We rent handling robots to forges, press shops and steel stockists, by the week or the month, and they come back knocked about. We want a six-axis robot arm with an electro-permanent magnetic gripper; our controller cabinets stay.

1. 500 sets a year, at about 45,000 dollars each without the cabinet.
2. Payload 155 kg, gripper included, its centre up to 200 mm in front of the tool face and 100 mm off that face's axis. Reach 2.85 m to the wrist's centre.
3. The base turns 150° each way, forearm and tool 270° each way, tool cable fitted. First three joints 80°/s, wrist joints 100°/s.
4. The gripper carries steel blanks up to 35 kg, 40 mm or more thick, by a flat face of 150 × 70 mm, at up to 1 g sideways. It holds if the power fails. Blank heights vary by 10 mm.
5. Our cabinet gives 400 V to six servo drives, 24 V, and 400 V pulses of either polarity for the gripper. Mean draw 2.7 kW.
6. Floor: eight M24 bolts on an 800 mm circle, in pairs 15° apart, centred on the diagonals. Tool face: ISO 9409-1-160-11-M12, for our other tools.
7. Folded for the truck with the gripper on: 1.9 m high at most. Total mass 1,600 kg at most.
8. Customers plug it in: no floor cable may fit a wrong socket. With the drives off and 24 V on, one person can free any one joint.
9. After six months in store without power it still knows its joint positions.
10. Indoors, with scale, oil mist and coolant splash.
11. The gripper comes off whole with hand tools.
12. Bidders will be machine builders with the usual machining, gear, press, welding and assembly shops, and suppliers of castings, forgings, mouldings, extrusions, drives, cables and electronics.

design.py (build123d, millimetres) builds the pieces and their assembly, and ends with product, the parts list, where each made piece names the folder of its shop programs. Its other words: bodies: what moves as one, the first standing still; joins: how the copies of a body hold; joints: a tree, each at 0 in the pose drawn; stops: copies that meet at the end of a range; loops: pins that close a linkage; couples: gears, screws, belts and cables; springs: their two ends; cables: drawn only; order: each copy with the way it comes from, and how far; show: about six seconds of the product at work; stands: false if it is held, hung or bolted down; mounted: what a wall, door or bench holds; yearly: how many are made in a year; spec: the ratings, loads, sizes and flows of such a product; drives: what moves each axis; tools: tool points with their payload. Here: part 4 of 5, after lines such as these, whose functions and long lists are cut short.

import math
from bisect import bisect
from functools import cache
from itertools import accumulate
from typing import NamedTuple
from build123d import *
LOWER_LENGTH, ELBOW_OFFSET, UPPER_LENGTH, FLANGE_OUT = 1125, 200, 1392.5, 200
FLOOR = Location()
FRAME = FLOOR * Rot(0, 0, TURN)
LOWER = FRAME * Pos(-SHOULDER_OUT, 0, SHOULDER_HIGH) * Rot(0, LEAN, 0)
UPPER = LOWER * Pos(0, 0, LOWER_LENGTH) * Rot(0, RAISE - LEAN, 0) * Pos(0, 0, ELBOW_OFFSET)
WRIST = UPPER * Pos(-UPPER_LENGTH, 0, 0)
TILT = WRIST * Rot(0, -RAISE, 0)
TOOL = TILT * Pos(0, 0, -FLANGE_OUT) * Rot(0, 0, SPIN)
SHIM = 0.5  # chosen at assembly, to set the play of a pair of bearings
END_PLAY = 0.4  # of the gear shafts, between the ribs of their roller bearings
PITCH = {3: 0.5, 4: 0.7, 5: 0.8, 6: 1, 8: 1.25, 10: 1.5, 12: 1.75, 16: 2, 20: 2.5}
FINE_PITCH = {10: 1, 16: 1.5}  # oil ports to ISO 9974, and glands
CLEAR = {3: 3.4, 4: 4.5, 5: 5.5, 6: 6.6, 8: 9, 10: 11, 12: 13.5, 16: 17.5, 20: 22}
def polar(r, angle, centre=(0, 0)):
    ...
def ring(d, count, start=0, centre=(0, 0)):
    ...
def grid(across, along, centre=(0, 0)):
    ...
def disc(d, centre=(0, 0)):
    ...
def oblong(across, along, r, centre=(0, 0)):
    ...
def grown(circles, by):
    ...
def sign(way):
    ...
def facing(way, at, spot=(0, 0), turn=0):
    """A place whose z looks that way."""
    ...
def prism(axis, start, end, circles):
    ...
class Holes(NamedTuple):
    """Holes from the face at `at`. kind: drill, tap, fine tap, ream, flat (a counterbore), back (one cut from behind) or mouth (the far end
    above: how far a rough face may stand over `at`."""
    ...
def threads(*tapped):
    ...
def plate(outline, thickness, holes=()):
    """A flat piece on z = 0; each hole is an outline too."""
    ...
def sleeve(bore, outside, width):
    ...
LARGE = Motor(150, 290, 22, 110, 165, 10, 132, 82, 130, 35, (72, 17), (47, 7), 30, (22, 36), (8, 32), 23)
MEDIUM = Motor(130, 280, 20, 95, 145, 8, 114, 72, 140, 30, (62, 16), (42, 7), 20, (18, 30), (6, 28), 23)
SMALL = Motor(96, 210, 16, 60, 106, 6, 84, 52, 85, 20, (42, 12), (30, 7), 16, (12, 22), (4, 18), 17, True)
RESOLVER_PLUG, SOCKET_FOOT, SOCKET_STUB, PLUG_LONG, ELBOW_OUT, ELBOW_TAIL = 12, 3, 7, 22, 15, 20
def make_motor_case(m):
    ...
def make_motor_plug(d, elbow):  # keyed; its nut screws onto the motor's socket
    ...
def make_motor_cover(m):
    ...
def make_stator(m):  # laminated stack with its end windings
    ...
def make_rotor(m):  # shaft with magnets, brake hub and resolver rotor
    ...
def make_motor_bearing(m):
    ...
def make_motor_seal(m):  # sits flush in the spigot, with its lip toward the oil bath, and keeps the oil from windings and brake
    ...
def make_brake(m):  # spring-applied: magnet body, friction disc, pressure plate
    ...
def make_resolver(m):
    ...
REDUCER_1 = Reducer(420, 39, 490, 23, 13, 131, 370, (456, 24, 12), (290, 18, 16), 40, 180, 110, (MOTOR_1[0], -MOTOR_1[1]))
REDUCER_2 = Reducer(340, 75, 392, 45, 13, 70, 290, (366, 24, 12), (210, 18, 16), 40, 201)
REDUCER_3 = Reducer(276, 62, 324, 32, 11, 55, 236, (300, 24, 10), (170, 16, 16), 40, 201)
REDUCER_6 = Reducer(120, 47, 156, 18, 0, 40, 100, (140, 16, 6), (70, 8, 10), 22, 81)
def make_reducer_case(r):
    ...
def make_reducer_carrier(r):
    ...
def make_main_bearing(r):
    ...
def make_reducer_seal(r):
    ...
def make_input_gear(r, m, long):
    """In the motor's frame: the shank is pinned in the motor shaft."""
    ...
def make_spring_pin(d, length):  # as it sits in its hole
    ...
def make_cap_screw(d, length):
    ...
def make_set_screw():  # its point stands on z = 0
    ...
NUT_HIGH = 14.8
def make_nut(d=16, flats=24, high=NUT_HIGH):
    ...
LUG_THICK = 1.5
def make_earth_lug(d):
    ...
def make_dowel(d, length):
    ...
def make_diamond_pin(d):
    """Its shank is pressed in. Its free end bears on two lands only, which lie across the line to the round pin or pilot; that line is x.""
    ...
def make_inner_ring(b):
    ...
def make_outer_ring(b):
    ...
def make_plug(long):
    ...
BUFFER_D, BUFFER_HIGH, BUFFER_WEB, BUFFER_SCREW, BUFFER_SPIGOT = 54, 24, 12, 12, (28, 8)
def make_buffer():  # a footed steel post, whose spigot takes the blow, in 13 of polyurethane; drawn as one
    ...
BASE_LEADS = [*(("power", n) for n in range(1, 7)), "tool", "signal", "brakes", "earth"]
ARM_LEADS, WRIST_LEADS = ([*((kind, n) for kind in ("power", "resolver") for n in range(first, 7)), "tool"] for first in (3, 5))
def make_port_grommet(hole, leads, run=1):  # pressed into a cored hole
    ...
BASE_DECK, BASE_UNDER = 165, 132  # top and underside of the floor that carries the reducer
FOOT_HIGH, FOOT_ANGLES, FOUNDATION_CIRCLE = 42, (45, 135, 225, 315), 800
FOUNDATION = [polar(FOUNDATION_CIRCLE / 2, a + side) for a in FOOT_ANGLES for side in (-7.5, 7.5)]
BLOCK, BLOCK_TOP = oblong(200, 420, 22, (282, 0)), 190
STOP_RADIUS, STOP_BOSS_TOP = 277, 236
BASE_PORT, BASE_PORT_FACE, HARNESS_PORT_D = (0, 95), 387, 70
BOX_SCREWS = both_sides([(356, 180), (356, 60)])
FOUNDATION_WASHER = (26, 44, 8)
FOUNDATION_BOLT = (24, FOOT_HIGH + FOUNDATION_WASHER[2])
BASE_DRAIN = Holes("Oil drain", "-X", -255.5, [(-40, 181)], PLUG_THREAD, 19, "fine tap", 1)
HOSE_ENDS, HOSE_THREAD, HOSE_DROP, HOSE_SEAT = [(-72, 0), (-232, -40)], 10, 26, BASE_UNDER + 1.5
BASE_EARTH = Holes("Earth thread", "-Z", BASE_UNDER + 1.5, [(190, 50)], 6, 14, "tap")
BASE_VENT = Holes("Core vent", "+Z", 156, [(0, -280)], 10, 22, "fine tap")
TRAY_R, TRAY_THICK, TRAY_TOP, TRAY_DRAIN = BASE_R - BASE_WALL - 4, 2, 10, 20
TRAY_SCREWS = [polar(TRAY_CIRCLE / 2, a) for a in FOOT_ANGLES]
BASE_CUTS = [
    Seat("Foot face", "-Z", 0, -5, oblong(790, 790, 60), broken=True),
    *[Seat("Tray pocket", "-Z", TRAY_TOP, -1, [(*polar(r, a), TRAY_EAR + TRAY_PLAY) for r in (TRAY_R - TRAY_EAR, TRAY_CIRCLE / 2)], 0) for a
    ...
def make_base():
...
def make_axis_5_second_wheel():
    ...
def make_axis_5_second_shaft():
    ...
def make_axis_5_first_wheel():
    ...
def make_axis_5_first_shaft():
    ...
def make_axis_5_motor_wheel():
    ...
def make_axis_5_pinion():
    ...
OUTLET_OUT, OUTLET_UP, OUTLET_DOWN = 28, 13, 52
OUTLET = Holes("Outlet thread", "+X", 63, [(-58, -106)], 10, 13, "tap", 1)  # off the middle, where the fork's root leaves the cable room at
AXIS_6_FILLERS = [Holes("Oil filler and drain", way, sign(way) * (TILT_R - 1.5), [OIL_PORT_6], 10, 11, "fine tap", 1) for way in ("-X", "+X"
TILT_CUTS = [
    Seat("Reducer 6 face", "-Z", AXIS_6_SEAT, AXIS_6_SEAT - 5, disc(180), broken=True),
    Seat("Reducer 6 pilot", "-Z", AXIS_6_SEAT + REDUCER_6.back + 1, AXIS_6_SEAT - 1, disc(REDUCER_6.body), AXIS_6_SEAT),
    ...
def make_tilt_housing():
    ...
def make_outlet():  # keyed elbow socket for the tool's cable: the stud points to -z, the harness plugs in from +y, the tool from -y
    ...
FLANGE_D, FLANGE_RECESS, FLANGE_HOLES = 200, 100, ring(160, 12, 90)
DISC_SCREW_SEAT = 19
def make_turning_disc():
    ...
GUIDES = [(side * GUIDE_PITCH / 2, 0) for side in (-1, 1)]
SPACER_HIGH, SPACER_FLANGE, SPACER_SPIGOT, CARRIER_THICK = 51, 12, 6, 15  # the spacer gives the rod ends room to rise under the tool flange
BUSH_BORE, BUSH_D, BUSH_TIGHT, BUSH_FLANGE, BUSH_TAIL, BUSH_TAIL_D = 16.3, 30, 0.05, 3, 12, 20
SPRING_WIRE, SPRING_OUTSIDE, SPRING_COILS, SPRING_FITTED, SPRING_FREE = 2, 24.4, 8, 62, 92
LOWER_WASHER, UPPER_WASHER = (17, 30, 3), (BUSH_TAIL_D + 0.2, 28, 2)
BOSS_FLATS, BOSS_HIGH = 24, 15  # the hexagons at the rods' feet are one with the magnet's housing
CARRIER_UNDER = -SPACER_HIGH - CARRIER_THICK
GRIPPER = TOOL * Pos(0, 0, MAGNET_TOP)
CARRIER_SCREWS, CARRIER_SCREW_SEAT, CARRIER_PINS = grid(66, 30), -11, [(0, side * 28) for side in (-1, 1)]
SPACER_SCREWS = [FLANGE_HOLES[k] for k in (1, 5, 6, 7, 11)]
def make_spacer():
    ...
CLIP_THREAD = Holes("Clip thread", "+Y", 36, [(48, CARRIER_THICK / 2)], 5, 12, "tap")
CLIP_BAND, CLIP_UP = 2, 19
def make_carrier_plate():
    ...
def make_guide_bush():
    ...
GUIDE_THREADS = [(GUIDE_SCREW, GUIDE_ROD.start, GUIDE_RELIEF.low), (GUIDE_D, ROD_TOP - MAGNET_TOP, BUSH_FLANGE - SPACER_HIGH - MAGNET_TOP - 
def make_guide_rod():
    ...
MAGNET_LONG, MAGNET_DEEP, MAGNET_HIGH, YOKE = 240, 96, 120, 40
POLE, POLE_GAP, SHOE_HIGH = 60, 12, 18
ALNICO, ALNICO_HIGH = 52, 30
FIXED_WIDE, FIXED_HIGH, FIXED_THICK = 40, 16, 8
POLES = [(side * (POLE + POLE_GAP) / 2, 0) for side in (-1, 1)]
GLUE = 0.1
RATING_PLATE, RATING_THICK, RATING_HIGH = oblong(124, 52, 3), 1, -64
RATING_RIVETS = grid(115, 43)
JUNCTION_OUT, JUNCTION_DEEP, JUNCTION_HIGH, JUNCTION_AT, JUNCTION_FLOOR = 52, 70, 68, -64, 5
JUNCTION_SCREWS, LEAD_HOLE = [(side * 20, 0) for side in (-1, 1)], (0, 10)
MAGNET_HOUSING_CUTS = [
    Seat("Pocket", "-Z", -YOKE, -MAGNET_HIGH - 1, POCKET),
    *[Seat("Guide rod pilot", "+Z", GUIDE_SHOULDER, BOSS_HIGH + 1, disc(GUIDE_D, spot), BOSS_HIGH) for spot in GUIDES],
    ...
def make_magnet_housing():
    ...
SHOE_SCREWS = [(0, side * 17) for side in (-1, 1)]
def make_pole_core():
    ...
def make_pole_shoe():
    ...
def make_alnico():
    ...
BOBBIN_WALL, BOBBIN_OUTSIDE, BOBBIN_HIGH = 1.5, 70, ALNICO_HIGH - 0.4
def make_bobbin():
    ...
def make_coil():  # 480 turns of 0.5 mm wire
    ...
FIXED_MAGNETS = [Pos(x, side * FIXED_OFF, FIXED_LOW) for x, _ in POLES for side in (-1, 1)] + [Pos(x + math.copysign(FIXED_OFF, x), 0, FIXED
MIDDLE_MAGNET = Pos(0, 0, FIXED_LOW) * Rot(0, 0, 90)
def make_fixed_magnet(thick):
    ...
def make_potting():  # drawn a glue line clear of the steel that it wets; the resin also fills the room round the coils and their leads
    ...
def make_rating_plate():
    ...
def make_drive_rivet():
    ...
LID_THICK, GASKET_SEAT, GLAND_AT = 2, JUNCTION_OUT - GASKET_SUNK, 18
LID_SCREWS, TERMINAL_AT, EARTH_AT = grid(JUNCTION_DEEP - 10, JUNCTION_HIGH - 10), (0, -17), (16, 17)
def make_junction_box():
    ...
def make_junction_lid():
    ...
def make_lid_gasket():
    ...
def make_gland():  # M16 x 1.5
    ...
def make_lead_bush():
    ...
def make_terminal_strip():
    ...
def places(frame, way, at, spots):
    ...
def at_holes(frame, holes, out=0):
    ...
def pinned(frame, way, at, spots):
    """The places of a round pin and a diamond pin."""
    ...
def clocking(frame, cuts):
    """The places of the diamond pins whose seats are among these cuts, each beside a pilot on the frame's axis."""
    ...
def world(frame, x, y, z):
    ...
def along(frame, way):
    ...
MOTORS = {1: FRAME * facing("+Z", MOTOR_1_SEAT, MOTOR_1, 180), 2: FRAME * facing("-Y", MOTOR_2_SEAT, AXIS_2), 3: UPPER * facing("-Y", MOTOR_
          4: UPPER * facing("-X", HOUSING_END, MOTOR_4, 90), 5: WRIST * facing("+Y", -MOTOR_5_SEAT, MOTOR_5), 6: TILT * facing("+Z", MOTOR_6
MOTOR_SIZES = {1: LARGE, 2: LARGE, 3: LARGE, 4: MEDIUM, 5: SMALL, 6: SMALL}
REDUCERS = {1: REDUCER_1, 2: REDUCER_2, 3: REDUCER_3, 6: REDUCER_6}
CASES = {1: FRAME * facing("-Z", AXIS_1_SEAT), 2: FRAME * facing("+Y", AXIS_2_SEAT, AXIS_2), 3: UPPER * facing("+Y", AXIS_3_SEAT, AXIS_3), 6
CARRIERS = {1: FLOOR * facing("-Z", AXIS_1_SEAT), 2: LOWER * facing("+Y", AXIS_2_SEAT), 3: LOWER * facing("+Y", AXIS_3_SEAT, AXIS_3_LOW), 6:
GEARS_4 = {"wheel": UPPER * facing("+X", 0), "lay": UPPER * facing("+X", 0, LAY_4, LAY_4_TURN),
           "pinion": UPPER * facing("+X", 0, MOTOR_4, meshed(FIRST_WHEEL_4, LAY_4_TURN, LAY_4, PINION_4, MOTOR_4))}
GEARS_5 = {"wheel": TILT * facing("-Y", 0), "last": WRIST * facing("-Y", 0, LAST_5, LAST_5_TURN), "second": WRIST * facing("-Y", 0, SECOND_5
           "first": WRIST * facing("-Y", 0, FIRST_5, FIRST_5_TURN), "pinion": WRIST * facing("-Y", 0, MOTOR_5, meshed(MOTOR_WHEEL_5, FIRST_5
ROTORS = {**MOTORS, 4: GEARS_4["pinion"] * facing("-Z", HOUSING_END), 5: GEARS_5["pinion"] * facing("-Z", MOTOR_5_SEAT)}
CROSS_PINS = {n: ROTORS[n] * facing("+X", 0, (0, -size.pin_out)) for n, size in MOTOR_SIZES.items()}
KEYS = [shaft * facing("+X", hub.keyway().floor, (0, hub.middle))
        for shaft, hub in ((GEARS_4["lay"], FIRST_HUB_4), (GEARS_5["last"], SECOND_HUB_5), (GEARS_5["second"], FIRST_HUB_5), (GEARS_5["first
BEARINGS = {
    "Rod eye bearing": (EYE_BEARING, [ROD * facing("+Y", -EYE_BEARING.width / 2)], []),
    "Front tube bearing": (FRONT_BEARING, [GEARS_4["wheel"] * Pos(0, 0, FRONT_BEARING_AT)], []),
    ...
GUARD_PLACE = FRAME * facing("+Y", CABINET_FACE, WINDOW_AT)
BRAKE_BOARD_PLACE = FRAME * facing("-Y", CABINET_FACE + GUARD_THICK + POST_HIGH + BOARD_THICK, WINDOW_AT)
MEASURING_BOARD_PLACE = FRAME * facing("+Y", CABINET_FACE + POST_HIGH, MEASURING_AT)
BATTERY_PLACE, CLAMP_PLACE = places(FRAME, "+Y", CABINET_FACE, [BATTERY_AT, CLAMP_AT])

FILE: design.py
POSTS = places(GUARD_PLACE, "+Z", GUARD_THICK, grid(*BRAKE_POSTS)) + places(MEASURING_BOARD_PLACE, "+Z", -POST_HIGH, grid(*MEASURING_POSTS))
BUFFERS = [FLOOR * facing("+Z", STOP_BOSS_TOP, (STOP_RADIUS, 0)), *places(FRAME, "+Y", STOP_2_FACE, BUFFERS_2), LOWER * facing("-Y", HUB_3_RIM, BUFFER_3)]
HUB_COVERS = places(LOWER, "+Y", HUB_COVER_FACE, [(0, 0), AXIS_3_LOW])
BRACKETS = [UPPER * facing("-X", TOP_BRACKET_FACE, TOP_BRACKET_AT, 180 - TOP_BRACKET_LEAN), UPPER * facing("+X", CASE_COVER_END, REAR_BRACKET_AT, 180)]
CRADLE_ARMS = [FRAME * facing("-Y", face, PIVOT, -CRADLE_LEAN) for face in (CRADLE_FACES[0], CRADLE_FACES[1] + CRADLE_THICK)]
SET_SCREWS = [FRAME * facing("+Y", STOP_PIN_GROOVE.d / 2, STOP_PIN_KEEPER.spots[0]), *(arm * facing("+X", PIVOT_GROOVE.d / 2, PIVOT_KEEPER.spots[0]) for arm in CRADLE_ARMS)]
JUNCTION = GRIPPER * facing("+X", MAGNET_LONG / 2, (0, JUNCTION_AT))
CLIP_PLACE = at_holes(TOOL * Pos(0, 0, CARRIER_UNDER), CLIP_THREAD)[0] * Rot(0, 0, 180)
RATING = GRIPPER * facing("-Y", -MAGNET_DEEP / 2, (0, RATING_HIGH))
CASE_DOWELS, COVER_DOWELS = pinned(UPPER, "+X", HOUSING_END - 16, CASE_PINS), pinned(UPPER, "+X", CASE_END - 11, GEAR_CASE_PINS) + pinned(WRIST, "-Y", 11 - WRIST_LEFT, WRIST_PINS)
CARRIER_DOWELS = pinned(TOOL, "-Z", 11 - SPACER_HIGH, CARRIER_PINS)
REDUCER_PINS = {n: (clocking(FLOOR, BASE_CUTS) if n == 1 else clocking(CARRIERS[n], [r.clocking_hole()]))[0] for n, r in REDUCERS.items()}
TUBE_PINS = clocking(GEARS_4["wheel"], TUBE_SHAFT_CUTS)
CRANK_PIN_PLACE = LOWER * facing("+Y", FORK_NEAR, CRANK_PIN)
BUSH_MOUTHS = [BARREL * facing("-X", BARREL_NOSE), *(BARREL * facing(way, sign(way) * TRUNNION_FACE) for way in ("-Y", "+Y"))]
# The motors' plugs: thread, whether it is an elbow, and on which socket of which motors.
PLUGS = {"Power plug": (LARGE.power_plug, False, 0, (1, 2, 3, 4)), "Power elbow plug": (SMALL.power_plug, True, 0, (5, 6)),
         "Resolver plug": (RESOLVER_PLUG, False, 1, (1, 2, 3, 4)), "Resolver elbow plug": (RESOLVER_PLUG, True, 1, (5, 6))}
TOOL_INLET = at_holes(TILT, OUTLET)[0] * facing("+Y", OUTLET_UP, (0, OUTLET_OUT))
BOBBINS = [GRIPPER * facing("-Z", -YOKE, pole, 45) for pole in POLES]  # the gates lie toward the poles, clear of the yoke
BOX_FRONT_PLACE, HATCH_PLACE = FLOOR * facing("+X", BOX_NEAR + BOX_SHEET), FLOOR * facing("+X", BOX_REAR, (0, BOX_MIDDLE))
EARTH_STUD = BOX_FRONT_PLACE * Pos(*BOX_EARTH, BOX_FRONT_THICK)
EARTH_LUGS = [*at_holes(FLOOR, BASE_EARTH), EARTH_STUD * Pos(0, 0, STUD_FLANGE)]

# Cap screws 12.9: thread, length, body, and where their heads bear.
SCREWS = {
    "Box screw": (6, 12, "base", places(FLOOR, "+Z", BLOCK_TOP + BOX_SHEET, BOX_SCREWS)),
    "Socket screw": (4, 10, "base", places(HATCH_PLACE, "+Z", SOCKET_PLATE_THICK, SOCKET_SCREWS)),
    "Socket plate screw": (5, 14, "base", places(HATCH_PLACE, "+Z", SOCKET_PLATE_THICK, HATCH_SCREWS)),
    "Base earth screw": (6, 12, "base", at_holes(FLOOR, BASE_EARTH, LUG_THICK)),
    "Tray screw with thread lock": (6, 12, "base", places(FLOOR, "-Z", TRAY_TOP - TRAY_THICK, TRAY_SCREWS)),
    "Base buffer screw": (BUFFER_SCREW, 40, "base", [BUFFERS[0] * Pos(0, 0, BUFFER_WEB)]),
    "Base blanking screw": (10, 8, "base", at_holes(FLOOR, BASE_VENT)),
    "Axis 1 carrier screw": (16, 50, "base", places(FLOOR, "-Z", BASE_UNDER + 2, REDUCER_1.hub_ring())),
    "Axis 1 case screw": (12, 30, "frame", places(CASES[1], "+Z", REDUCER_1.thick - REDUCER_1.sunk, REDUCER_1.case_ring())),
    "Axis 2 case screw": (12, 55, "frame", places(CASES[2], "+Z", REDUCER_2.thick - REDUCER_2.sunk, REDUCER_2.case_ring())),
    "Motor 1 screw": (10, 40, "frame", places(MOTORS[1], "+Z", LARGE.flange, LARGE.bolts())),
    "Motor 2 screw": (10, 35, "frame", places(MOTORS[2], "+Z", LARGE.flange, LARGE.bolts())),
    "Frame oil screw": (10, 8, "frame", at_holes(FRAME, AXIS_2_FILLER)),
    "Frame buffer screw": (BUFFER_SCREW, 40, "frame", [place * Pos(0, 0, BUFFER_WEB) for place in BUFFERS[1:3]]),
    "Left cradle screw": (CRADLE_SCREW, 70, "frame", places(FRAME, "-Y", CRADLE_FACES[0] - CRADLE_THICK, CRADLE_BOLTS)),
    "Right cradle screw": (CRADLE_SCREW, 70, "frame", places(FRAME, "+Y", CRADLE_FACES[1] + CRADLE_THICK, CRADLE_BOLTS)),
    "Cabinet screw": (6, 16, "frame", places(FRAME, "-Y", COVER_FACE + 5, CABINET_SCREWS)),
    "Board screw": (3, 6, "frame", [place * Pos(0, 0, POST_HIGH + BOARD_THICK) for place in POSTS]),
    "Battery screw": (3, 8, "frame", places(FRAME, "+Y", CABINET_FACE + 2, BATTERY_SCREWS)),
    "Clamp screw": (4, 25, "frame", places(FRAME, "+Y", CABINET_FACE + CLAMP[2], CLAMP_SCREWS)),
    "Balancer cover screw": (8, 16, "balancer barrel", places(BARREL, "+X", BARREL_END + END_COVER_THICK, END_COVER_SCREWS)),
    "Piston screw with thread lock": (20, 50, "balancer rod", places(ROD, "+X", ROD_END + PISTON_WEB, [(0, 0)])),
    "Crank pin screw": (8, 20, "lower arm", at_holes(CRANK_PIN_PLACE, CRANK_PIN_CUTS[0])),
    "Axis 2 carrier screw": (16, 55, "lower arm", places(LOWER, "+Y", HUB_2_WEB - 2, REDUCER_2.hub_ring())),
    "Axis 3 carrier screw": (16, 50, "lower arm", places(LOWER, "+Y", HUB_3_WEB - 2, REDUCER_3.hub_ring(AXIS_3_LOW))),
    "Arm buffer screw": (BUFFER_SCREW, 40, "lower arm", [BUFFERS[3] * Pos(0, 0, BUFFER_WEB)]),
    "Hub cover screw": (6, 12, "lower arm", [p for cover in HUB_COVERS for p in places(cover, "+Z", HUB_COVER_THICK, HUB_COVER_SCREWS)]),
    "Axis 3 case screw": (10, 40, "arm housing", places(CASES[3], "+Z", REDUCER_3.thick - REDUCER_3.sunk, REDUCER_3.case_ring())),
    "Motor 3 screw": (10, 35, "arm housing", places(MOTORS[3], "+Z", LARGE.flange, LARGE.bolts())),
    "Housing blanking screw": (10, 8, "arm housing", at_holes(UPPER, HOUSING_PLUG)),
    "Calibration blanking screw": (10, 8, "arm housing", at_holes(UPPER, CALIBRATION_PLUG)),
    "Motor 4 screw": (8, 35, "arm housing", places(MOTORS[4], "+Z", MEDIUM.flange, MEDIUM.bolts())),
    "Gear case screw": (12, 35, "arm housing", places(UPPER, "+X", CASE_FLOOR - 12, CASE_SCREWS)),
    "Gear cover screw": (6, 25, "arm housing", places(UPPER, "+X", CASE_COVER_END - 7, GEAR_CASE_SCREWS)),
    "Bracket screw with thread lock": (6, 12, "arm housing", [bracket * Pos(side * BRACKET_PITCH / 2, 0, BRACKET_THICK) for bracket in BRACKETS for side in (-1, 1)]),
    "Axis 4 wheel screw": (10, 50, "forearm", places(UPPER, "+X", WHEEL_4_SEAT, WHEEL_4_SCREWS)),
    "Arm tube screw": (12, 40, "forearm", places(UPPER, "-X", ARM_TUBE_WEB, TUBE_SCREWS)),
    "Wrist screw": (12, 35, "forearm", places(UPPER, "+X", ARM_TUBE_FRONT + JOINT_THICK, JOINT_SCREWS)),
    "Motor 5 screw with thread sealant": (6, 30, "forearm", places(MOTORS[5], "+Z", SMALL.flange, SMALL.bolts())),
    "Wrist cover screw": (8, 25, "forearm", places(WRIST, "-Y", -WRIST_LEFT - WRIST_COVER_SEAT, WRIST_SCREWS)),
    "Wrist oil screw": (10, 8, "forearm", places(WRIST, "-Y", 9 - WRIST_COVER_TOP, WRIST_FILLERS)),
    "Cable cover screw": (8, 25, "forearm", places(WRIST, "+Y", WRIST_RIGHT + WRIST_COVER_SEAT, WRIST_SCREWS)),
    "Axis 5 wheel screw": (10, 50, "tilt housing", places(TILT, "-Y", -TILT_SCREW_SEAT, TILT_SCREWS)),
    "Trunnion screw": (10, 50, "tilt housing", places(TILT, "+Y", TILT_SCREW_SEAT, TRUNNION_SCREWS)),
    "Motor 6 screw": (6, 25, "tilt housing", places(MOTORS[6], "+Z", SMALL.flange, SMALL.bolts())),
    "Axis 6 case screw": (6, 30, "tilt housing", places(CASES[6], "+Z", REDUCER_6.thick, REDUCER_6.case_ring())),
    "Tilt oil screw": (10, 8, "tilt housing", [place for port in AXIS_6_FILLERS for place in at_holes(TILT, port)]),
    "Turning disc screw": (10, 30, "tool flange", places(TOOL, "-Z", DISC_SCREW_SEAT, REDUCER_6.hub_ring())),
    "Spacer screw": (12, 25, "tool flange", places(TOOL, "-Z", -SPACER_FLANGE, SPACER_SCREWS)),
    "Carrier screw with thread lock": (8, 50, "tool flange", places(TOOL, "+Z", CARRIER_SCREW_SEAT, CARRIER_SCREWS)),
    "Clip screw with thread lock": (5, 12, "tool flange", [CLIP_PLACE * Pos(0, 0, CLIP_BAND)]),
    "Pole screw": (8, 75, "magnet", places(GRIPPER, "+Z", -9, POLES)),
    "Shoe screw with thread lock": (8, 20, "magnet", places(GRIPPER, "-Z", 10 - MAGNET_HIGH - SHOE_HIGH, [(x + u, v) for x, _ in POLES for u, v in SHOE_SCREWS])),
    "Junction box screw": (5, 12, "magnet", places(JUNCTION, "+Z", JUNCTION_FLOOR, JUNCTION_SCREWS)),
    "Terminal screw": (3, 8, "magnet", places(JUNCTION, "+Z", JUNCTION_FLOOR + 3.5, [TERMINAL_AT])),
    "Earth screw": (3, 6, "magnet", places(JUNCTION, "+Z", JUNCTION_FLOOR + LUG_THICK, [EARTH_AT])),
    "Lid screw": (3, 8, "magnet", places(JUNCTION, "+Z", JUNCTION_OUT + LID_THICK, LID_SCREWS)),
}


def copies(spots, piece):
    return [place * piece for place in spots]


def screws(name):
    d, length, _, spots = SCREWS[name]
    return copies(spots, make_cap_screw(d, length))


def motors(size, make, spots=MOTORS):
    return copies([spots[n] for n in MOTORS if MOTOR_SIZES[n] == size], make(size))


def cross_pins(size):
    return motors(size, lambda m: make_spring_pin(*m.pin), CROSS_PINS)


def motor_bearings(size):
    return copies([MOTORS[n] * Pos(0, 0, z) for n in MOTORS if MOTOR_SIZES[n] == size for z in (size.flange - size.bearing[1], size.wall)], make_motor_bearing(size))


def main_bearings(n):
    return copies([CASES[n] * Pos(0, 0, z) for z in REDUCERS[n].races()[:2]], make_main_bearing(REDUCERS[n]))


def reducer_seal(n):
    return CASES[n] * Pos(0, 0, REDUCERS[n].races()[2]) * make_reducer_seal(REDUCERS[n])


def inner_rings(name):
    size, housed, covered = BEARINGS[name]
    return copies(housed + [place * Pos(0, 0, -END_PLAY) for place in covered], make_inner_ring(size))


def outer_rings(name):
    size, housed, covered = BEARINGS[name]
    return copies(housed + covered, make_outer_ring(size))


def plugs(name):
    d, elbow, k, numbers = PLUGS[name]
    return copies([MOTORS[n] * MOTOR_SIZES[n].inlet(k) for n in numbers], make_motor_plug(d, elbow))


def floor_socket(name):
    return FLOOR * facing("+X", SOCKET_SEAT, (SOCKETS[name][0], BOX_MIDDLE)) * make_socket(name)


def way_through(body, frame, *stations):
    """Points of a cable on one body: (x, y, z, direction)."""
    return [(body, world(frame, *s[:3]), along(frame, s[3])) for s in stations]


def sides(trunk, side):
    """A direction across the trunk, carried along it without twist."""
    return list(accumulate((heading for _, _, heading in trunk), lambda side, heading: (side - heading * side.dot(heading)).normalized(), initial=Vector(side)))[1:]


# The harness's trunk. At the elbow it crosses the lower arm's plane ahead of the housing, in the one sector that the arm never sweeps.
TOP_EYE = polar(BRACKET_REACH, 90 + TOP_BRACKET_LEAN, TOP_BRACKET_AT)
# Before it rises through axis 1 it lies on the tray in one loose turn, which twists with the riser and winds in and out as the frame turns
LOOP_AT, LOOP_R, LOOP_BEND, LOOP_HIGH = (-20, 95), 205, 120, TRAY_TOP + 25
LOOP_ARCS = [(LOOP_AT, LOOP_R, (270, 225, 180, 135, 90)), ((LOOP_BEND, LOOP_BEND), LOOP_BEND, (45, 0, -45, -90))]
LOOP = [(*polar(r, a, at), LOOP_HIGH, (*polar(1, a - 90), 0)) for at, r, angles in LOOP_ARCS for a in angles]
LOOP_RISE = [(x, 0, z, way) for a, way in ((225, (-1, 0, 1)), (180, "+Z")) for x, z in [polar(LOOP_BEND, a, (LOOP_BEND, LOOP_HIGH + LOOP_BEND))]]
RISER = [*way_through("base", FLOOR, (BOX_NEAR + 20, *BASE_PORT, "-X"), (BASE_PORT_FACE - 22, *BASE_PORT, "-X"), *LOOP, *LOOP_RISE),
         *way_through("frame", FRAME, (0, 0, 365, "+Z"), (-24, -4, 424, (-1, -0.15, 1)))]

TO_ELBOW = [*way_through("frame", FRAME, (-90, -2, 447, "-X"), (-132, 15, 446, (-1, 1, 0)), *((HARNESS_PORT[0], y, HARNESS_PORT[1], "+Y") for y in (60, 95)), (-150, 250, 440, "+Y"),
                         (-170, 372, 520, (-0.2, 0.5, 0.9))),
            *way_through("lower arm", LOWER, (70, 395, -35, (-0.8, -0.2, 0.45)), (0, 315, 0, "-Y"), (0, 280, 0, "-Y"), (0, 238, 18, (0, -1, 1)), (0, 220, 60, "+Z"), (0, 220, 560, "+Z"),
                         (0, 230, LOWER_LENGTH - 170, "+Z"), (0, 230, LOWER_LENGTH - 50, "+Z"), (0, 245, LOWER_LENGTH - 15, (0, 1, 1)), (0, 280, LOWER_LENGTH, "+Y"), (0, 305, LOWER_LENGTH, "+Y")),
            *way_through("arm housing", UPPER, (-48, 372, -166, (-0.78, 0.3, 0.55)), (-148, 345, -96, (-0.66, -0.6, 0.46)), (-205, 258, -56, (-0.3, -0.92, 0.26)), (-230, 165, 5, (-0.15, -0.6, 0.8)),
                         (-215, 100, 120, (0.5, -0.42, 0.76)), *((x, *TOP_EYE, "+X") for x in (TOP_BRACKET_FACE - 22, TOP_BRACKET_FACE + 8)),
                         (-62, 20, 172, (0.15, -1, 0.03)), (-72, -85, 146, (-0.2, -1, -0.65)), (-100, -160, 50, (-0.3, -0.45, -1)))]
TO_WRIST = [*way_through("arm housing", UPPER, (-148, -222, -110, (-0.15, -0.45, -1)), (-115, -297, -215, (0.8, -0.6, -0.5)), (30, -315, -228, (1, 0.15, 0)), (290, -205, -215, (1, 0.35, 0.2)),
                         *((x, REAR_BRACKET_AT[0], REAR_BRACKET_AT[1] - BRACKET_REACH, "+X") for x in (460, 505)), (592, -85, -80, (0, 1, 0.95)), (500, 0, 0, "-X")),
            *way_through("forearm", WRIST, (NECK_WEB_FACE, 0, 0, "-X"), (590, 0, 0, "-X"))]
ALL_TRUNKS = RISER + TO_ELBOW + TO_WRIST
TRUNK_SIDES = sides(ALL_TRUNKS, (0, 1, 0))


def on_harness(place):
    """A grommet's place, turned to suit the cables that pass there."""
    _, side = min(zip(ALL_TRUNKS, TRUNK_SIDES), key=lambda pair: (pair[0][1] - place.position).length)
    return Plane(place.position, x_dir=side, z_dir=along(place, "+Z")).location


# The slack for axis 6 is a heat-set spiral in the tool's cable, behind the flange: 19 turns, 230 long at rest, which stretch to 850 when the axis winds them round the spacer
SPIRAL_R, SPIRAL_TURNS, SPIRAL_OFF, SPIRAL_HIGH, SPIRAL_ARC = 15, 19, 126, 140, (24, 128)
# The spare turns before the gland are bound by the tape, and hang from a clip on the carrier.
TAPE_AT, TOOL_CABLE = (176, 62, 48), 10
STRANDS = ring(TOOL_CABLE / math.cos(math.radians(30)), 3, 90)
BUNDLE = [(*spot, TOOL_CABLE / 2) for spot in STRANDS]
CLIP_LIFT = CLIP_BAND + TOOL_CABLE / 2 - STRANDS[1][1]


def make_cable_tape():
    return plate(grown(BUNDLE, 1), 16, [BUNDLE])


def make_cable_clip():  # a rubber-lined band, drawn shut by the screw through its tail
    loop = [(u + CLIP_UP, v + CLIP_LIFT, r) for u, v, r in BUNDLE]
    with BuildPart() as p:
        add([prism("X", -7.5, 7.5, grown(loop, CLIP_BAND)), prism("Z", 0, CLIP_BAND, oblong(15, CLIP_UP + 6, 3, (0, CLIP_UP / 2 - 3)))])
        add([prism("X", -8, 8, loop), prism("Z", 0, CLIP_BAND, disc(CLEAR[5]))], mode=Mode.SUBTRACT)
    return p.part


if __name__ == "__main__":
    assembly = Compound(children=[
        FLOOR * make_base(),  # Base-1
        *copies(places(FLOOR, "+Z", FOOT_HIGH, FOUNDATION), sleeve(*FOUNDATION_WASHER)),  # Foundation washer
        *copies(places(FLOOR, "+Z", FOOT_HIGH + FOUNDATION_WASHER[2], FOUNDATION), make_cap_screw(*FOUNDATION_BOLT)),  # Foundation bolt
        FLOOR * make_cable_tube(),  # Cable tube-1
        FLOOR * Pos(0, 0, TRAY_TOP - TRAY_THICK) * make_cable_tray(),  # Cable tray-1
        FLOOR * Pos(0, 0, HOSE_SEAT) * make_drain_hose(),  # Drain hose-1
        on_harness(FLOOR * facing("+X", BASE_PORT_FACE, BASE_PORT)) * make_port_grommet(HARNESS_PORT_D, BASE_LEADS, -1),  # Base grommet-1
        *copies(EARTH_LUGS, make_earth_lug(6)),  # Main earth lug
        EARTH_LUGS[1] * Pos(0, 0, LUG_THICK) * make_nut(6, 10, 5.2),  # Earth nut-1
        FLOOR * Pos(0, 0, BOX_LOW - BOX_SHEET) * make_box_floor(),  # Connector box floor-1
        FLOOR * make_box_wall(),  # Connector box wall-1
        FLOOR * Pos(0, 0, BLOCK_TOP) * make_box_lid(),  # Connector box lid-1
        BOX_FRONT_PLACE * make_box_front(),  # Connector box front-1
        EARTH_STUD * make_earth_stud(),  # Earth stud-1
        on_harness(BOX_FRONT_PLACE * Pos(BASE_PORT)) * make_grommet(BASE_LEADS, -1, HARNESS_PORT_D),  # Box grommet-1
        *copies(places(HATCH_PLACE, "+Z", -BOX_SHEET, HATCH_SCREWS), make_clinch_nut()),  # Clinch nut
        HATCH_PLACE * Pos(0, 0, HATCH_GASKET_SUNK - HATCH_GASKET_THICK) * make_hatch_gasket(),  # Socket plate gasket-1
        HATCH_PLACE * make_socket_plate(),  # Socket plate-1
        FLOOR * facing("+Z", BLOCK_TOP + BOX_SHEET, LID_PORT[0]) * make_blanking_plug(LID_PORT),  # Lid port plug-1
        floor_socket("power"),  # Power socket-1
        floor_socket("signal"),  # Signal socket-1
        floor_socket("customer"),  # Customer socket-1
        *copies(BUFFERS, make_buffer()),  # Stop buffer
        *copies(at_holes(FLOOR, BASE_DRAIN) + at_holes(FRAME, AXIS_2_DRAIN) + at_holes(UPPER, AXIS_3_FILLER), make_plug(30)),  # Oil coupling
        *copies(at_holes(FRAME, AXIS_1_FILLER) + at_holes(FRAME, COVER_PORT) + at_holes(UPPER, GEAR_CASE_FILLERS), make_plug(7)),  # Screw plug
        FRAME * make_frame(),  # Frame-1
        FRAME * Pos(-STOP_RADIUS, 0, STOP_PIN_SEAT) * make_stop_pin(),  # Stop pin-1
        *copies(SET_SCREWS, make_set_screw()),  # Set screw
        on_harness(FRAME * facing("+Y", HOOD_FACE, HARNESS_PORT)) * make_port_grommet(HARNESS_PORT_D, ARM_LEADS),  # Frame grommet-1
        FRAME * make_window_liner(),  # Window liner-1
        *copies([Pos(0, 0, DECK_UNDER + 2), GEARS_4["wheel"] * Pos(0, 0, CASE_END + 2)], sleeve(*SEAL_100)),  # Shaft seal 100
        FRAME * make_cabinet_cover(),  # Cabinet cover-1
        FRAME * facing("-Y", CABINET_FACE + GASKET_SUNK) * make_cabinet_gasket(),  # Cabinet gasket-1
        GUARD_PLACE * Pos(0, 0, -(COVER_HOLLOW + WINDOW_SEAL_THICK) / 2) * make_window_seal(),  # Window seal-1
        GUARD_PLACE * make_button_guard(),  # Button guard-1
        *copies(places(BRAKE_BOARD_PLACE, "+Z", BOARD_THICK + POST_HIGH, BUTTONS), make_button_boot()),  # Button boot
        *copies(POSTS, make_board_post()),  # Board post
        BRAKE_BOARD_PLACE * make_brake_board(),  # Brake release board-1
        *copies(places(BRAKE_BOARD_PLACE, "+Z", BOARD_THICK, BUTTONS), make_button()),  # Brake release button
        MEASURING_BOARD_PLACE * make_measuring_board(),  # Measurement board-1
        BATTERY_PLACE * make_battery(),  # Backup battery-1
        CLAMP_PLACE * make_cabinet_clamp(),  # Cabinet clamp-1
        *copies(CRADLE_ARMS, make_cradle_arm()),  # Cradle arm
        *copies([FRAME * facing(way, face, PIVOT) for way, face in zip(("-Y", "+Y"), CRADLE_FACES)], make_pivot_pin()),  # Pivot pin
        *copies([*places(FRAME, "-Y", CRADLE_FACES[0] + 15, CRADLE_PINS), *places(FRAME, "+Y", CRADLE_FACES[1] - 15, CRADLE_PINS), CASE_DOWELS[0]], make_dowel(10, 30)),  # Dowel 10
        *copies([CASE_DOWELS[1], *(REDUCER_PINS[n] for n in (1, 2, 3)), TUBE_PINS[0], *clocking(WRIST, WRIST_CUTS)], make_diamond_pin(10)),  # Diamond pin 10
        *copies([*COVER_DOWELS[::2], CARRIER_DOWELS[0]], make_dowel(6, 20)),  # Dowel 6
        *copies([*COVER_DOWELS[1::2], CARRIER_DOWELS[1], REDUCER_PINS[6], TUBE_PINS[1], *clocking(TILT, TILT_CUTS)], make_diamond_pin(6)),  # Diamond pin 6
        BARREL * make_balancer_barrel(),  # Balancer barrel-1
        BARREL * facing("+X", BARREL_END) * make_balancer_cover(),  # Balancer cover-1
        BARREL * make_balancer_liner(),  # Balancer liner-1
        *copies([BUSH_MOUTHS[0] * Pos(0, 0, -WIPER[2] - ROD_BUSH[2] - deep) for deep in (0, ROD_BUSH_PITCH)], sleeve(*ROD_BUSH)),  # Rod bush
        *copies([mouth * Pos(0, 0, -WIPER[2] - PIVOT_BUSH[2]) for mouth in BUSH_MOUTHS[1:]], sleeve(*PIVOT_BUSH)),  # Pivot bush
        *copies([mouth * Pos(0, 0, -WIPER[2]) for mouth in BUSH_MOUTHS], sleeve(*WIPER)),  # Bush seal
        BARREL * facing("+X", BARREL_FLOOR + SPRING_SEATS["Outer"]) * make_spring(*BALANCER_SPRINGS["Outer"][:2], BALANCER_SPRING_FITTED),  # Outer balancer spring-1
        BARREL * facing("+X", BARREL_FLOOR + SPRING_SEATS["Middle"]) * make_spring(*BALANCER_SPRINGS["Middle"][:2], BALANCER_SPRING_FITTED),  # Middle balancer spring-1
        BARREL * facing("+X", BARREL_FLOOR + SPRING_SEATS["Inner"]) * make_spring(*BALANCER_SPRINGS["Inner"][:2], BALANCER_SPRING_FITTED),  # Inner balancer spring-1
        ROD * facing("+X", ROD_END - PISTON_SOCKET) * make_piston(),  # Piston-1
        ROD * facing("+X", ROD_START) * make_piston_rod(),  # Piston rod-1
        ROD * facing("+X", ROD_START + 30) * Pos(0, 0, -55) * make_dowel(20, 55),  # Rod stud-1
        ROD * facing("+Y", 0) * make_rod_eye(),  # Rod eye-1
        ROD * facing("+Y", EYE_BEARING.width / 2) * make_retaining_ring(),  # Retaining ring-1
        CRANK_PIN_PLACE * make_crank_pin(),  # Crank pin-1
        CRANK_PIN_PLACE * Pos(0, 0, FORK_PAD) * make_crank_spacer(),  # Crank spacer-1
        *copies(at_holes(ROD * facing("+Y", 0), NIPPLE_THREAD), make_grease_nipple()),  # Grease nipple
        LOWER * make_lower_arm(),  # Lower arm-1
        *copies(HUB_COVERS, make_hub_cover()),  # Hub cover
        *copies([on_harness(HUB_COVERS[0]), on_harness(BRACKETS[0] * Pos(0, BRACKET_REACH, 0))], make_grommet(ARM_LEADS, -1)),  # Entry grommet
        on_harness(HUB_COVERS[1]) * make_grommet(ARM_LEADS),  # Elbow grommet-1
        on_harness(BRACKETS[1] * Pos(0, BRACKET_REACH, 0)) * make_grommet(WRIST_LEADS),  # Rear grommet-1
        on_harness(WRIST * facing("+X", NECK_WEB_FACE)) * make_port_grommet(TUBE_PORT_D, WRIST_LEADS, -1),  # Tube grommet-1
        *[LOWER * facing("-Y", ARM_NEAR, window[0]) * make_blanking_plug(window) for window in ARM_WINDOWS],  # Core hole plug
        LOWER * facing("-X", EDGE_FACE, EDGE_WINDOW[0], 180) * make_blanking_plug(EDGE_WINDOW),  # Edge hole plug-1
        UPPER * make_arm_housing(),  # Arm housing-1
        *copies(BRACKETS, make_cable_bracket()),  # Cable bracket
        UPPER * make_gear_case(),  # Gear case-1
        UPPER * make_gear_cover(),  # Gear cover-1
        GEARS_4["pinion"] * make_axis_4_pinion(),  # Axis 4 pinion-1
        GEARS_4["lay"] * make_axis_4_first_wheel(),  # Axis 4 first wheel-1
        GEARS_4["lay"] * make_axis_4_lay_shaft(),  # Axis 4 lay shaft-1
        GEARS_4["wheel"] * make_axis_4_wheel(),  # Axis 4 wheel-1
        GEARS_4["wheel"] * make_tube_shaft(),  # Tube shaft-1
        GEARS_4["wheel"] * Pos(0, 0, HOUSING_NOSE) * sleeve(*FRONT_SEAL),  # Shaft seal 150-1
        GEARS_4["wheel"] * Pos(0, 0, REAR_SEAL_AT) * sleeve(*REAR_SEAL),  # Shaft seal 110-1
        GEARS_4["wheel"] * Pos(0, 0, TUBE_HOSE_FRONT) * sleeve(*TUBE_HOSE),  # Tube liner-1
        GEARS_4["wheel"] * Pos(0, 0, TUBE_END - SHIM) * sleeve(90.1, 110, SHIM),  # Shim 90-1
        *copies(KEYS[:3], make_key(KEY)),  # Key
        KEYS[3] * make_key(SMALL_KEY),  # Small key-1
        *cross_pins(LARGE),  # Large motor cross pin
        *cross_pins(MEDIUM),  # Medium motor cross pin
        *cross_pins(SMALL),  # Small motor cross pin
        UPPER * make_arm_tube(),  # Arm tube-1
        UPPER * make_hand_hole_plug(),  # Hand hole plug-1
        WRIST * make_wrist_housing(),  # Wrist housing-1
        WRIST * make_wrist_cover(),  # Wrist cover-1
        WRIST * make_cable_cover(),  # Cable cover-1
        GEARS_5["pinion"] * make_axis_5_pinion(),  # Axis 5 pinion-1
        GEARS_5["first"] * make_axis_5_motor_wheel(),  # Axis 5 motor wheel-1
        GEARS_5["first"] * make_axis_5_first_shaft(),  # Axis 5 first shaft-1
        GEARS_5["second"] * make_axis_5_first_wheel(),  # Axis 5 first wheel-1
        GEARS_5["second"] * make_axis_5_second_shaft(),  # Axis 5 second shaft-1
        GEARS_5["last"] * make_axis_5_second_wheel(),  # Axis 5 second wheel-1
        GEARS_5["last"] * make_axis_5_last_shaft(),  # Axis 5 last shaft-1
        GEARS_5["wheel"] * make_axis_5_wheel(),  # Axis 5 wheel-1
        TILT * facing("+Y", 0) * make_trunnion(),  # Trunnion-1
        TILT * facing("+Y", TILT_SHOULDER) * sleeve(*TILT_SHIM),  # Tilt shim-1
        *copies([WRIST * facing(way, sign(way) * (TILT_BEARING_AT - TILT_SEAL[2])) for way in ("-Y", "+Y")], sleeve(*TILT_SEAL)),  # Shaft seal 90
        TILT * make_tilt_housing(),  # Tilt housing-1
        *copies(at_holes(TILT, OUTLET), make_outlet()),  # Tool socket
        TOOL_INLET * make_motor_plug(SMALL.power_plug, False),  # Tool plug-1
        TOOL * make_turning_disc(),  # Turning disc-1
        *inner_rings("Rod eye bearing"),  # Rod eye bearing inner ring
        *outer_rings("Rod eye bearing"),  # Rod eye bearing outer ring
        *inner_rings("Front tube bearing"),  # Front tube bearing inner ring
        *outer_rings("Front tube bearing"),  # Front tube bearing outer ring
        *inner_rings("Rear tube bearing"),  # Rear tube bearing inner ring
        *outer_rings("Rear tube bearing"),  # Rear tube bearing outer ring
        *inner_rings("Lay bearing"),  # Lay bearing inner ring
        *outer_rings("Lay bearing"),  # Lay bearing outer ring
        *inner_rings("Roller bearing"),  # Roller bearing inner ring
        *outer_rings("Roller bearing"),  # Roller bearing outer ring
        *inner_rings("Heavy bearing"),  # Heavy bearing inner ring
        *outer_rings("Heavy bearing"),  # Heavy bearing outer ring
        *inner_rings("Cover bearing"),  # Cover bearing inner ring
        *outer_rings("Cover bearing"),  # Cover bearing outer ring
        *inner_rings("Tilt bearing"),  # Tilt bearing inner ring
        *outer_rings("Tilt bearing"),  # Tilt bearing outer ring
        *motors(LARGE, make_motor_case),  # Large motor case
        *motors(LARGE, make_motor_cover),  # Large motor cover
        *motors(LARGE, make_stator),  # Large motor stator
        *motors(LARGE, make_rotor, ROTORS),  # Large motor rotor
        *motor_bearings(LARGE),  # Large motor bearing
        *motors(LARGE, make_motor_seal),  # Large motor seal
        *motors(LARGE, make_brake),  # Large motor brake
        *motors(LARGE, make_resolver),  # Large motor resolver
        *motors(MEDIUM, make_motor_case),  # Medium motor case
        *motors(MEDIUM, make_motor_cover),  # Medium motor cover
        *motors(MEDIUM, make_stator),  # Medium motor stator
        *motors(MEDIUM, make_rotor, ROTORS),  # Medium motor rotor
        *motor_bearings(MEDIUM),  # Medium motor bearing
        *motors(MEDIUM, make_motor_seal),  # Medium motor seal
        *motors(MEDIUM, make_brake),  # Medium motor brake
        *motors(MEDIUM, make_resolver),  # Medium motor resolver
        *motors(SMALL, make_motor_case),  # Small motor case
        *motors(SMALL, make_motor_cover),  # Small motor cover
        *motors(SMALL, make_stator),  # Small motor stator
        *motors(SMALL, make_rotor, ROTORS),  # Small motor rotor
        *motor_bearings(SMALL),  # Small motor bearing
        *motors(SMALL, make_motor_seal),  # Small motor seal
        *motors(SMALL, make_brake),  # Small motor brake
        *motors(SMALL, make_resolver),  # Small motor resolver
        *plugs("Power plug"),  # Power plug
        *plugs("Power elbow plug"),  # Power elbow plug
        *plugs("Resolver plug"),  # Resolver plug
        *plugs("Resolver elbow plug"),  # Resolver elbow plug
        CASES[1] * make_reducer_case(REDUCER_1),  # Axis 1 reducer case-1
        CARRIERS[1] * make_reducer_carrier(REDUCER_1),  # Axis 1 reducer carrier-1
        *main_bearings(1),  # Axis 1 reducer main bearing
        reducer_seal(1),  # Axis 1 reducer seal-1
        MOTORS[1] * make_input_gear(REDUCER_1, LARGE, 42),  # Axis 1 reducer input gear-1
        CASES[2] * make_reducer_case(REDUCER_2),  # Axis 2 reducer case-1
        CARRIERS[2] * make_reducer_carrier(REDUCER_2),  # Axis 2 reducer carrier-1
        *main_bearings(2),  # Axis 2 reducer main bearing
        reducer_seal(2),  # Axis 2 reducer seal-1
        MOTORS[2] * make_input_gear(REDUCER_2, LARGE, 45),  # Axis 2 reducer input gear-1
        CASES[3] * make_reducer_case(REDUCER_3),  # Axis 3 reducer case-1
        CARRIERS[3] * make_reducer_carrier(REDUCER_3),  # Axis 3 reducer carrier-1
        *main_bearings(3),  # Axis 3 reducer main bearing
        reducer_seal(3),  # Axis 3 reducer seal-1
        MOTORS[3] * make_input_gear(REDUCER_3, LARGE, 38),  # Axis 3 reducer input gear-1
        CASES[6] * make_reducer_case(REDUCER_6),  # Axis 6 reducer case-1
        CARRIERS[6] * make_reducer_carrier(REDUCER_6),  # Axis 6 reducer carrier-1
        *main_bearings(6),  # Axis 6 reducer main bearing
        reducer_seal(6),  # Axis 6 reducer seal-1
        MOTORS[6] * make_input_gear(REDUCER_6, SMALL, 34),  # Axis 6 reducer input gear-1
        TOOL * make_spacer(),  # Spacer-1
        TOOL * Pos(*FLANGE_HOLES[0], -SPACER_FLANGE) * make_dowel(12, 24),  # Tool dowel-1
        TOOL * Pos(0, 0, CARRIER_UNDER) * make_carrier_plate(),  # Carrier plate-1
        *copies(places(TOOL, "+Z", CARRIER_UNDER, GUIDES), make_guide_bush()),  # Guide bush
        *copies(places(GRIPPER, "+Z", 0, GUIDES), make_guide_rod()),  # Guide rod
        *copies([p for z in (0, NUT_HIGH) for p in places(TOOL, "+Z", z + BUSH_FLANGE - SPACER_HIGH, GUIDES)], make_nut()),  # Stop nut
        *copies(places(GRIPPER, "+Z", BOSS_HIGH, GUIDES), sleeve(*LOWER_WASHER)),  # Lower spring washer
        *copies(places(TOOL, "+Z", CARRIER_UNDER - UPPER_WASHER[2], GUIDES), sleeve(*UPPER_WASHER)),  # Upper spring washer
        *copies(places(GRIPPER, "+Z", BOSS_HIGH + LOWER_WASHER[2], GUIDES), make_spring(SPRING_WIRE, SPRING_OUTSIDE, SPRING_FITTED)),  # Float spring
        GRIPPER * make_magnet_housing(),  # Magnet housing-1

        *copies(places(GRIPPER, "+Z", -YOKE - ALNICO_HIGH, POLES), make_alnico()),  # Alnico magnet
        *copies(BOBBINS, make_bobbin()),  # Bobbin
        *copies([bobbin * Pos(0, 0, BOBBIN_WALL) for bobbin in BOBBINS], make_coil()),  # Coil
        *copies(places(GRIPPER, "+Z", -MAGNET_HIGH, POLES), make_pole_core()),  # Pole core
        *copies(places(GRIPPER, "+Z", -MAGNET_HIGH - SHOE_HIGH, POLES), make_pole_shoe()),  # Pole shoe
        *copies([GRIPPER * place for place in FIXED_MAGNETS], make_fixed_magnet(FIXED_THICK)),  # Side magnet
        GRIPPER * MIDDLE_MAGNET * make_fixed_magnet(POLE_GAP - GLUE),  # Middle magnet-1
        GRIPPER * make_potting(),  # Potting-1
        RATING * make_rating_plate(),  # Rating plate-1
        *copies(places(RATING, "+Z", RATING_THICK, RATING_RIVETS), make_drive_rivet()),  # Drive rivet
        JUNCTION * make_junction_box(),  # Junction box-1
        JUNCTION * Pos(0, 0, GASKET_SEAT) * make_lid_gasket(),  # Lid gasket-1
        JUNCTION * Pos(0, 0, JUNCTION_OUT) * make_junction_lid(),  # Junction lid-1
        JUNCTION * facing("+Y", JUNCTION_HIGH / 2, (0, GLAND_AT)) * make_gland(),  # Cable gland-1
        JUNCTION * Pos(*LEAD_HOLE) * make_lead_bush(),  # Lead grommet-1
        JUNCTION * Pos(*TERMINAL_AT, JUNCTION_FLOOR) * make_terminal_strip(),  # Terminal strip-1
        JUNCTION * Pos(*EARTH_AT, JUNCTION_FLOOR) * make_earth_lug(3),  # Earth lug-1
        GRIPPER * Pos(TAPE_AT) * Pos(0, 0, -8) * make_cable_tape(),  # Cable tape-1
        CLIP_PLACE * make_cable_clip(),  # Cable clip-1
        *screws("Box screw"),  # Box screw
        *screws("Socket screw"),  # Socket screw
        *screws("Socket plate screw"),  # Socket plate screw
        *screws("Base earth screw"),  # Base earth screw
        *screws("Tray screw with thread lock"),  # Tray screw with thread lock
        *screws("Base buffer screw"),  # Base buffer screw
        *screws("Base blanking screw"),  # Base blanking screw
        *screws("Axis 1 carrier screw"),  # Axis 1 carrier screw
        *screws("Axis 1 case screw"),  # Axis 1 case screw
        *screws("Axis 2 case screw"),  # Axis 2 case screw
        *screws("Motor 1 screw"),  # Motor 1 screw
        *screws("Motor 2 screw"),  # Motor 2 screw
        *screws("Frame oil screw"),  # Frame oil screw
        *screws("Frame buffer screw"),  # Frame buffer screw
        *screws("Left cradle screw"),  # Left cradle screw
        *screws("Right cradle screw"),  # Right cradle screw
        *screws("Cabinet screw"),  # Cabinet screw
        *screws("Board screw"),  # Board screw
        *screws("Battery screw"),  # Battery screw
        *screws("Clamp screw"),  # Clamp screw
        *screws("Balancer cover screw"),  # Balancer cover screw
        *screws("Piston screw with thread lock"),  # Piston screw with thread lock
        *screws("Crank pin screw"),  # Crank pin screw
        *screws("Axis 2 carrier screw"),  # Axis 2 carrier screw
        *screws("Axis 3 carrier screw"),  # Axis 3 carrier screw
        *screws("Arm buffer screw"),  # Arm buffer screw
        *screws("Hub cover screw"),  # Hub cover screw
        *screws("Axis 3 case screw"),  # Axis 3 case screw
        *screws("Motor 3 screw"),  # Motor 3 screw
        *screws("Housing blanking screw"),  # Housing blanking screw
        *screws("Calibration blanking screw"),  # Calibration blanking screw
        *screws("Motor 4 screw"),  # Motor 4 screw
        *screws("Gear case screw"),  # Gear case screw
        *screws("Gear cover screw"),  # Gear cover screw
        *screws("Bracket screw with thread lock"),  # Bracket screw with thread lock
        *screws("Axis 4 wheel screw"),  # Axis 4 wheel screw
        *screws("Arm tube screw"),  # Arm tube screw
        *screws("Wrist screw"),  # Wrist screw
        *screws("Motor 5 screw with thread sealant"),  # Motor 5 screw with thread sealant
        *screws("Wrist cover screw"),  # Wrist cover screw
        *screws("Wrist oil screw"),  # Wrist oil screw
        *screws("Cable cover screw"),  # Cable cover screw
        *screws("Axis 5 wheel screw"),  # Axis 5 wheel screw
        *screws("Trunnion screw"),  # Trunnion screw
        *screws("Motor 6 screw"),  # Motor 6 screw
        *screws("Axis 6 case screw"),  # Axis 6 case screw
        *screws("Tilt oil screw"),  # Tilt oil screw
        *screws("Turning disc screw"),  # Turning disc screw
        *screws("Spacer screw"),  # Spacer screw
        *screws("Carrier screw with thread lock"),  # Carrier screw with thread lock
        *screws("Clip screw with thread lock"),  # Clip screw with thread lock
        *screws("Pole screw"),  # Pole screw
        *screws("Shoe screw with thread lock"),  # Shoe screw with thread lock
        *screws("Junction box screw"),  # Junction box screw
        *screws("Terminal screw"),  # Terminal screw
        *screws("Earth screw"),  # Earth screw
        *screws("Lid screw"),  # Lid screw
    ])


# ---------------------------------------------------------------- the product
WHITE, GRIPPER_WHITE, BLACK, STEEL = "#dcd8c8 paint", "#e6e6e8 paint", "blackened steel", "steel"
IRON, LIGHT_ALLOY, GEAR_STEEL, SHAFT_STEEL, MILD, SHEET = "ductile iron", "aluminium A356", "case-hardening steel 16MnCr5", "alloy steel 42CrMo4", "mild steel S235", "steel DC01"
PLATE_STEEL = "structural steel S355"
PLUG_SCREWS = {"Base blanking screw": BLACK, "Housing blanking screw": BLACK, "Calibration blanking screw": WHITE, "Frame oil screw": WHITE, "Wrist oil screw": BLACK, "Tilt oil screw": WHITE}
MOTOR_NAMES = {LARGE: "Large motor", MEDIUM: "Medium motor", SMALL: "Small motor"}
MOTOR_UNITS = {LARGE: ("AC servo motor 400 V 4.7 kW 30 N m with FKM shaft seal, resolver, PTC thermistor and 24 V brake 60 N m", 26000),
               MEDIUM: ("AC servo motor 400 V 2.9 kW 27 N m with FKM shaft seal, resolver, PTC thermistor and 24 V brake 35 N m", 17000),
               SMALL: ("AC servo motor 400 V 2.2 kW 9 N m with FKM shaft seal, resolver, PTC thermistor and 24 V brake 12 N m", 7000)}
MOTOR_PARTS = {"case": (0.2, WHITE), "cover": (0.01, WHITE), "stator": (0.38, "copper"), "rotor": (0.27, STEEL), "bearing": (0.01, STEEL), "seal": (0.0005, "black rubber"),
               "brake": (0.11, BLACK), "resolver": (0.01, "brass")}
REDUCER_UNITS = {1: ("cycloidal reducer, hollow, 4900 N m, ratio 180", (32000, 55000, 2200, 130, 510)), 2: ("cycloidal reducer 5000 N m, ratio 201", (27000, 53000, 1100, 70, 540)),
                 3: ("cycloidal reducer 4900 N m, ratio 201", (16500, 35500, 700, 45, 440)), 6: ("cycloidal reducer 412 N m, ratio 81", (2000, 4000, 50, 4, 130))}  # grams of the parts
REDUCER_PARTS = {"case": WHITE, "carrier": STEEL, "main bearing": STEEL, "seal": "black rubber", "input gear": STEEL}
BEARING_UNITS = {"Rod eye bearing": ("sealed spherical roller bearing BS2-2208-2RS, 40x80x28, with grease groove", 590), "Front tube bearing": ("taper roller bearing 32926, 130x180x32", 2400),
                 "Rear tube bearing": ("taper roller bearing 32018, 90x140x32", 1750), "Lay bearing": ("cylindrical roller bearing NJ204, 20x47x14", 110),
                 "Roller bearing": ("cylindrical roller bearing NJ202, 15x35x11", 48), "Heavy bearing": ("cylindrical roller bearing NJ206, 30x62x16", 210),
                 "Cover bearing": ("cylindrical roller bearing NJ205, 25x52x15", 140), "Tilt bearing": ("sealed angular contact ball bearing 71918, 90x125x18", 560)}


def made(name, material, finish, **more):
    return {name: {"folder": name.lower().replace(" ", "_"), "material": material, "finish": finish, **more}}


def bought(name, what, finish, grams=None, **more):
    return {name: {"bought": what, "finish": finish, **({"grams": round(grams)} if grams else {}), **more}}


def male(d, start, end, pitch=None):
    return {"male": True, "d": d, "pitch": pitch or PITCH[d], "from": [0, 0, start], "to": [0, 0, end]}


def tapped(cuts):
    return threads(*(cut for cut in cuts if isinstance(cut, Holes) and "tap" in cut.kind))


def socket_studs(m):
    return [{**male(d, 0, 0, 1), "from": [m.side / 2 + SOCKET_FOOT, *spot], "to": [m.side / 2 + SOCKET_FOOT + SOCKET_STUB, *spot]} for d, spot in m.inlets()]


def named(piece, *numbers):
    return [f"{piece}-{k}" for k in numbers]


def all_of(piece, count=None):
    return named(piece, *range(1, (count or len(SCREWS[piece][3])) + 1))


def motor(n, *parts):
    """The copies of motor n."""
    size = MOTOR_SIZES[n]
    k = sum(MOTOR_SIZES[j] == size for j in range(1, n + 1))
    return [copy for part in parts or MOTOR_PARTS for copy in named(f"{MOTOR_NAMES[size]} {part}", *((2 * k - 1, 2 * k) if part == "bearing" else (k,)))]


def cross_pin(n):
    return motor(n, "cross pin")[0]


def motor_plugs(n):
    return [f"{name}-{numbers.index(n) + 1}" for name, (*_, numbers) in PLUGS.items() if n in numbers]


def motor_gear(n):
    return reducer(n, "input gear")[0] if n in REDUCERS else f"Axis {n} pinion-1"


def stator_side(n):
    return motor(n, *(part for part in MOTOR_PARTS if part != "rotor")) + motor_plugs(n)


def reducer(n, *parts):
    return [copy for part in parts or REDUCER_PARTS for copy in named(f"Axis {n} reducer {part}", *((1, 2) if part == "main bearing" else (1,)))]


def case_side(n):
    return reducer(n, "case", "main bearing", "seal")


def inner(bearing, *numbers):
    return named(f"{bearing} inner ring", *numbers)


def outer(bearing, *numbers):
    return named(f"{bearing} outer ring", *numbers)


def both(bearing, *numbers):
    return inner(bearing, *numbers) + outer(bearing, *numbers)


PIECES = [
    made("Base", IRON, WHITE, threads=tapped(BASE_CUTS)), made("Frame", IRON, WHITE, threads=tapped(FRAME_CUTS)), made("Lower arm", IRON, WHITE, threads=tapped(LOWER_ARM_CUTS)),
    made("Arm housing", IRON, WHITE, threads=tapped(HOUSING_CUTS)), made("Gear case", IRON, WHITE, threads=tapped(GEAR_CASE_CUTS)), made("Arm tube", IRON, WHITE),
    made("Wrist housing", IRON, WHITE, threads=tapped(WRIST_CUTS)), made("Tilt housing", IRON, WHITE, threads=tapped(TILT_CUTS)),
    made("Balancer barrel", IRON, WHITE, threads=tapped(BARREL_CUTS)), made("Cradle arm", IRON, WHITE, threads=tapped(CRADLE_ARM_CUTS)),
    made("Cabinet cover", LIGHT_ALLOY, WHITE), made("Gear cover", LIGHT_ALLOY, WHITE), made("Wrist cover", LIGHT_ALLOY, WHITE), made("Cable cover", LIGHT_ALLOY, WHITE),
    made("Connector box wall", SHEET, "#4a4c46 paint"), made("Connector box lid", SHEET, "#9a9c94 paint"), made("Connector box floor", SHEET, "#4a4c46 paint"),
    made("Connector box front", SHEET, "#4a4c46 paint"), made("Socket plate", "aluminium 6061-T6", "#4a4c46 paint"), made("Socket plate gasket", "foam", "black rubber"),
    made("Button guard", SHEET, "#3c3c3e paint"),
    made("Balancer cover", MILD, WHITE), made("Balancer liner", "acetal (POM)", "white plastic"), made("Hub cover", SHEET, WHITE), made("Cable bracket", SHEET, WHITE),
    made("Cable tube", "steel C45", STEEL), made("Stop pin", SHAFT_STEEL, WHITE), made("Pivot pin", SHAFT_STEEL, WHITE), made("Crank pin", SHAFT_STEEL, BLACK), made("Crank spacer", "steel C45", BLACK),
    made("Piston", "steel C45", BLACK), made("Piston rod", "hardened shaft steel", "chrome"), made("Rod eye", "steel C45", WHITE),
    *(made(f"{which} balancer spring", "spring steel", BLACK) for which in BALANCER_SPRINGS),
    *(made(name, GEAR_STEEL, STEEL) for name in ("Axis 4 pinion", "Axis 4 first wheel", "Axis 4 lay shaft", "Axis 4 wheel", "Axis 5 pinion", "Axis 5 motor wheel", "Axis 5 first shaft",
                                                 "Axis 5 first wheel", "Axis 5 second shaft", "Axis 5 second wheel", "Axis 5 last shaft", "Axis 5 wheel")),
    made("Tube shaft", SHAFT_STEEL, STEEL), made("Trunnion", SHAFT_STEEL, STEEL), made("Turning disc", SHAFT_STEEL, "#55585e paint"),
    made("Brake release board", "FR4", "green"), made("Measurement board", "FR4", "green"),
    made("Spacer", "aluminium 6061-T6", "black anodised aluminium"), made("Carrier plate", PLATE_STEEL, BLACK), made("Guide bush", "phosphor bronze", "bronze"),
    made("Guide rod", SHAFT_STEEL, BLACK, threads=[male(*run) for run in GUIDE_THREADS]), made("Float spring", "spring steel", BLACK),
    made("Magnet housing", MILD, GRIPPER_WHITE, threads=tapped(MAGNET_HOUSING_CUTS)), made("Pole core", MILD, STEEL), made("Pole shoe", MILD, STEEL), made("Bobbin", "PBT-GF30", "white plastic"),
    made("Junction box", "aluminium 6061-T6", GRIPPER_WHITE), made("Junction lid", "aluminium 5052-H32", GRIPPER_WHITE), made("Lid gasket", "rubber NBR", "black rubber"),
    made("Rating plate", "aluminium 5052-H32", "#1560b0 paint"), made("Cabinet gasket", "rubber NBR", "black rubber"), made("Window seal", "foam", "black rubber"),
    made("Cable tray", SHEET, "zinc steel"),
    *(bought(f"{MOTOR_NAMES[size]} {part}", unit, finish, share * grams, **({"threads": socket_studs(size)} if part == "case" else {}))
      for size, (unit, grams) in MOTOR_UNITS.items() for part, (share, finish) in MOTOR_PARTS.items()),
    *(bought(name, f"keyed {'elbow' if elbow else 'straight'} plug M{d}, {'8 poles, 630 V 30 A' if k == 0 else '8 poles, shielded'}", WHITE, d * d / (10 if elbow else 14),
             threads=[{**male(d, 0, SOCKET_STUB + 1, 1), "male": False}]) for name, (d, elbow, k, _) in PLUGS.items()),
    *(bought(f"Axis {n} reducer {part}", unit, finish, grams, **({"threads": threads(REDUCERS[n].tapped())} if part == "carrier" else {}))
      for n, (unit, masses) in REDUCER_UNITS.items() for (part, finish), grams in zip(REDUCER_PARTS.items(), masses)),
    *(bought(f"{name} {side} ring", unit, STEEL, grams / 2) for name, (unit, grams) in BEARING_UNITS.items() for side in ("inner", "outer")),
    *(bought(name, f"ISO4762 M{d}x{length}", "zinc steel" if name.startswith(("Motor", "Axis 6")) or "earth" in name.lower() else BLACK)
      for name, (d, length, _, _) in SCREWS.items() if name != "Pole screw" and name not in PLUG_SCREWS),
    *(bought(name, "socket screw plug M10x1 with sealing ring", finish, 12, material="steel", threads=[male(10, 0, -8, FINE_PITCH[10])]) for name, finish in PLUG_SCREWS.items()),
    *(bought(f"{name} cross pin", f"coiled spring pin ISO 8748 {size.pin[0]}x{size.pin[1]}", BLACK, material="spring steel") for size, name in MOTOR_NAMES.items()),
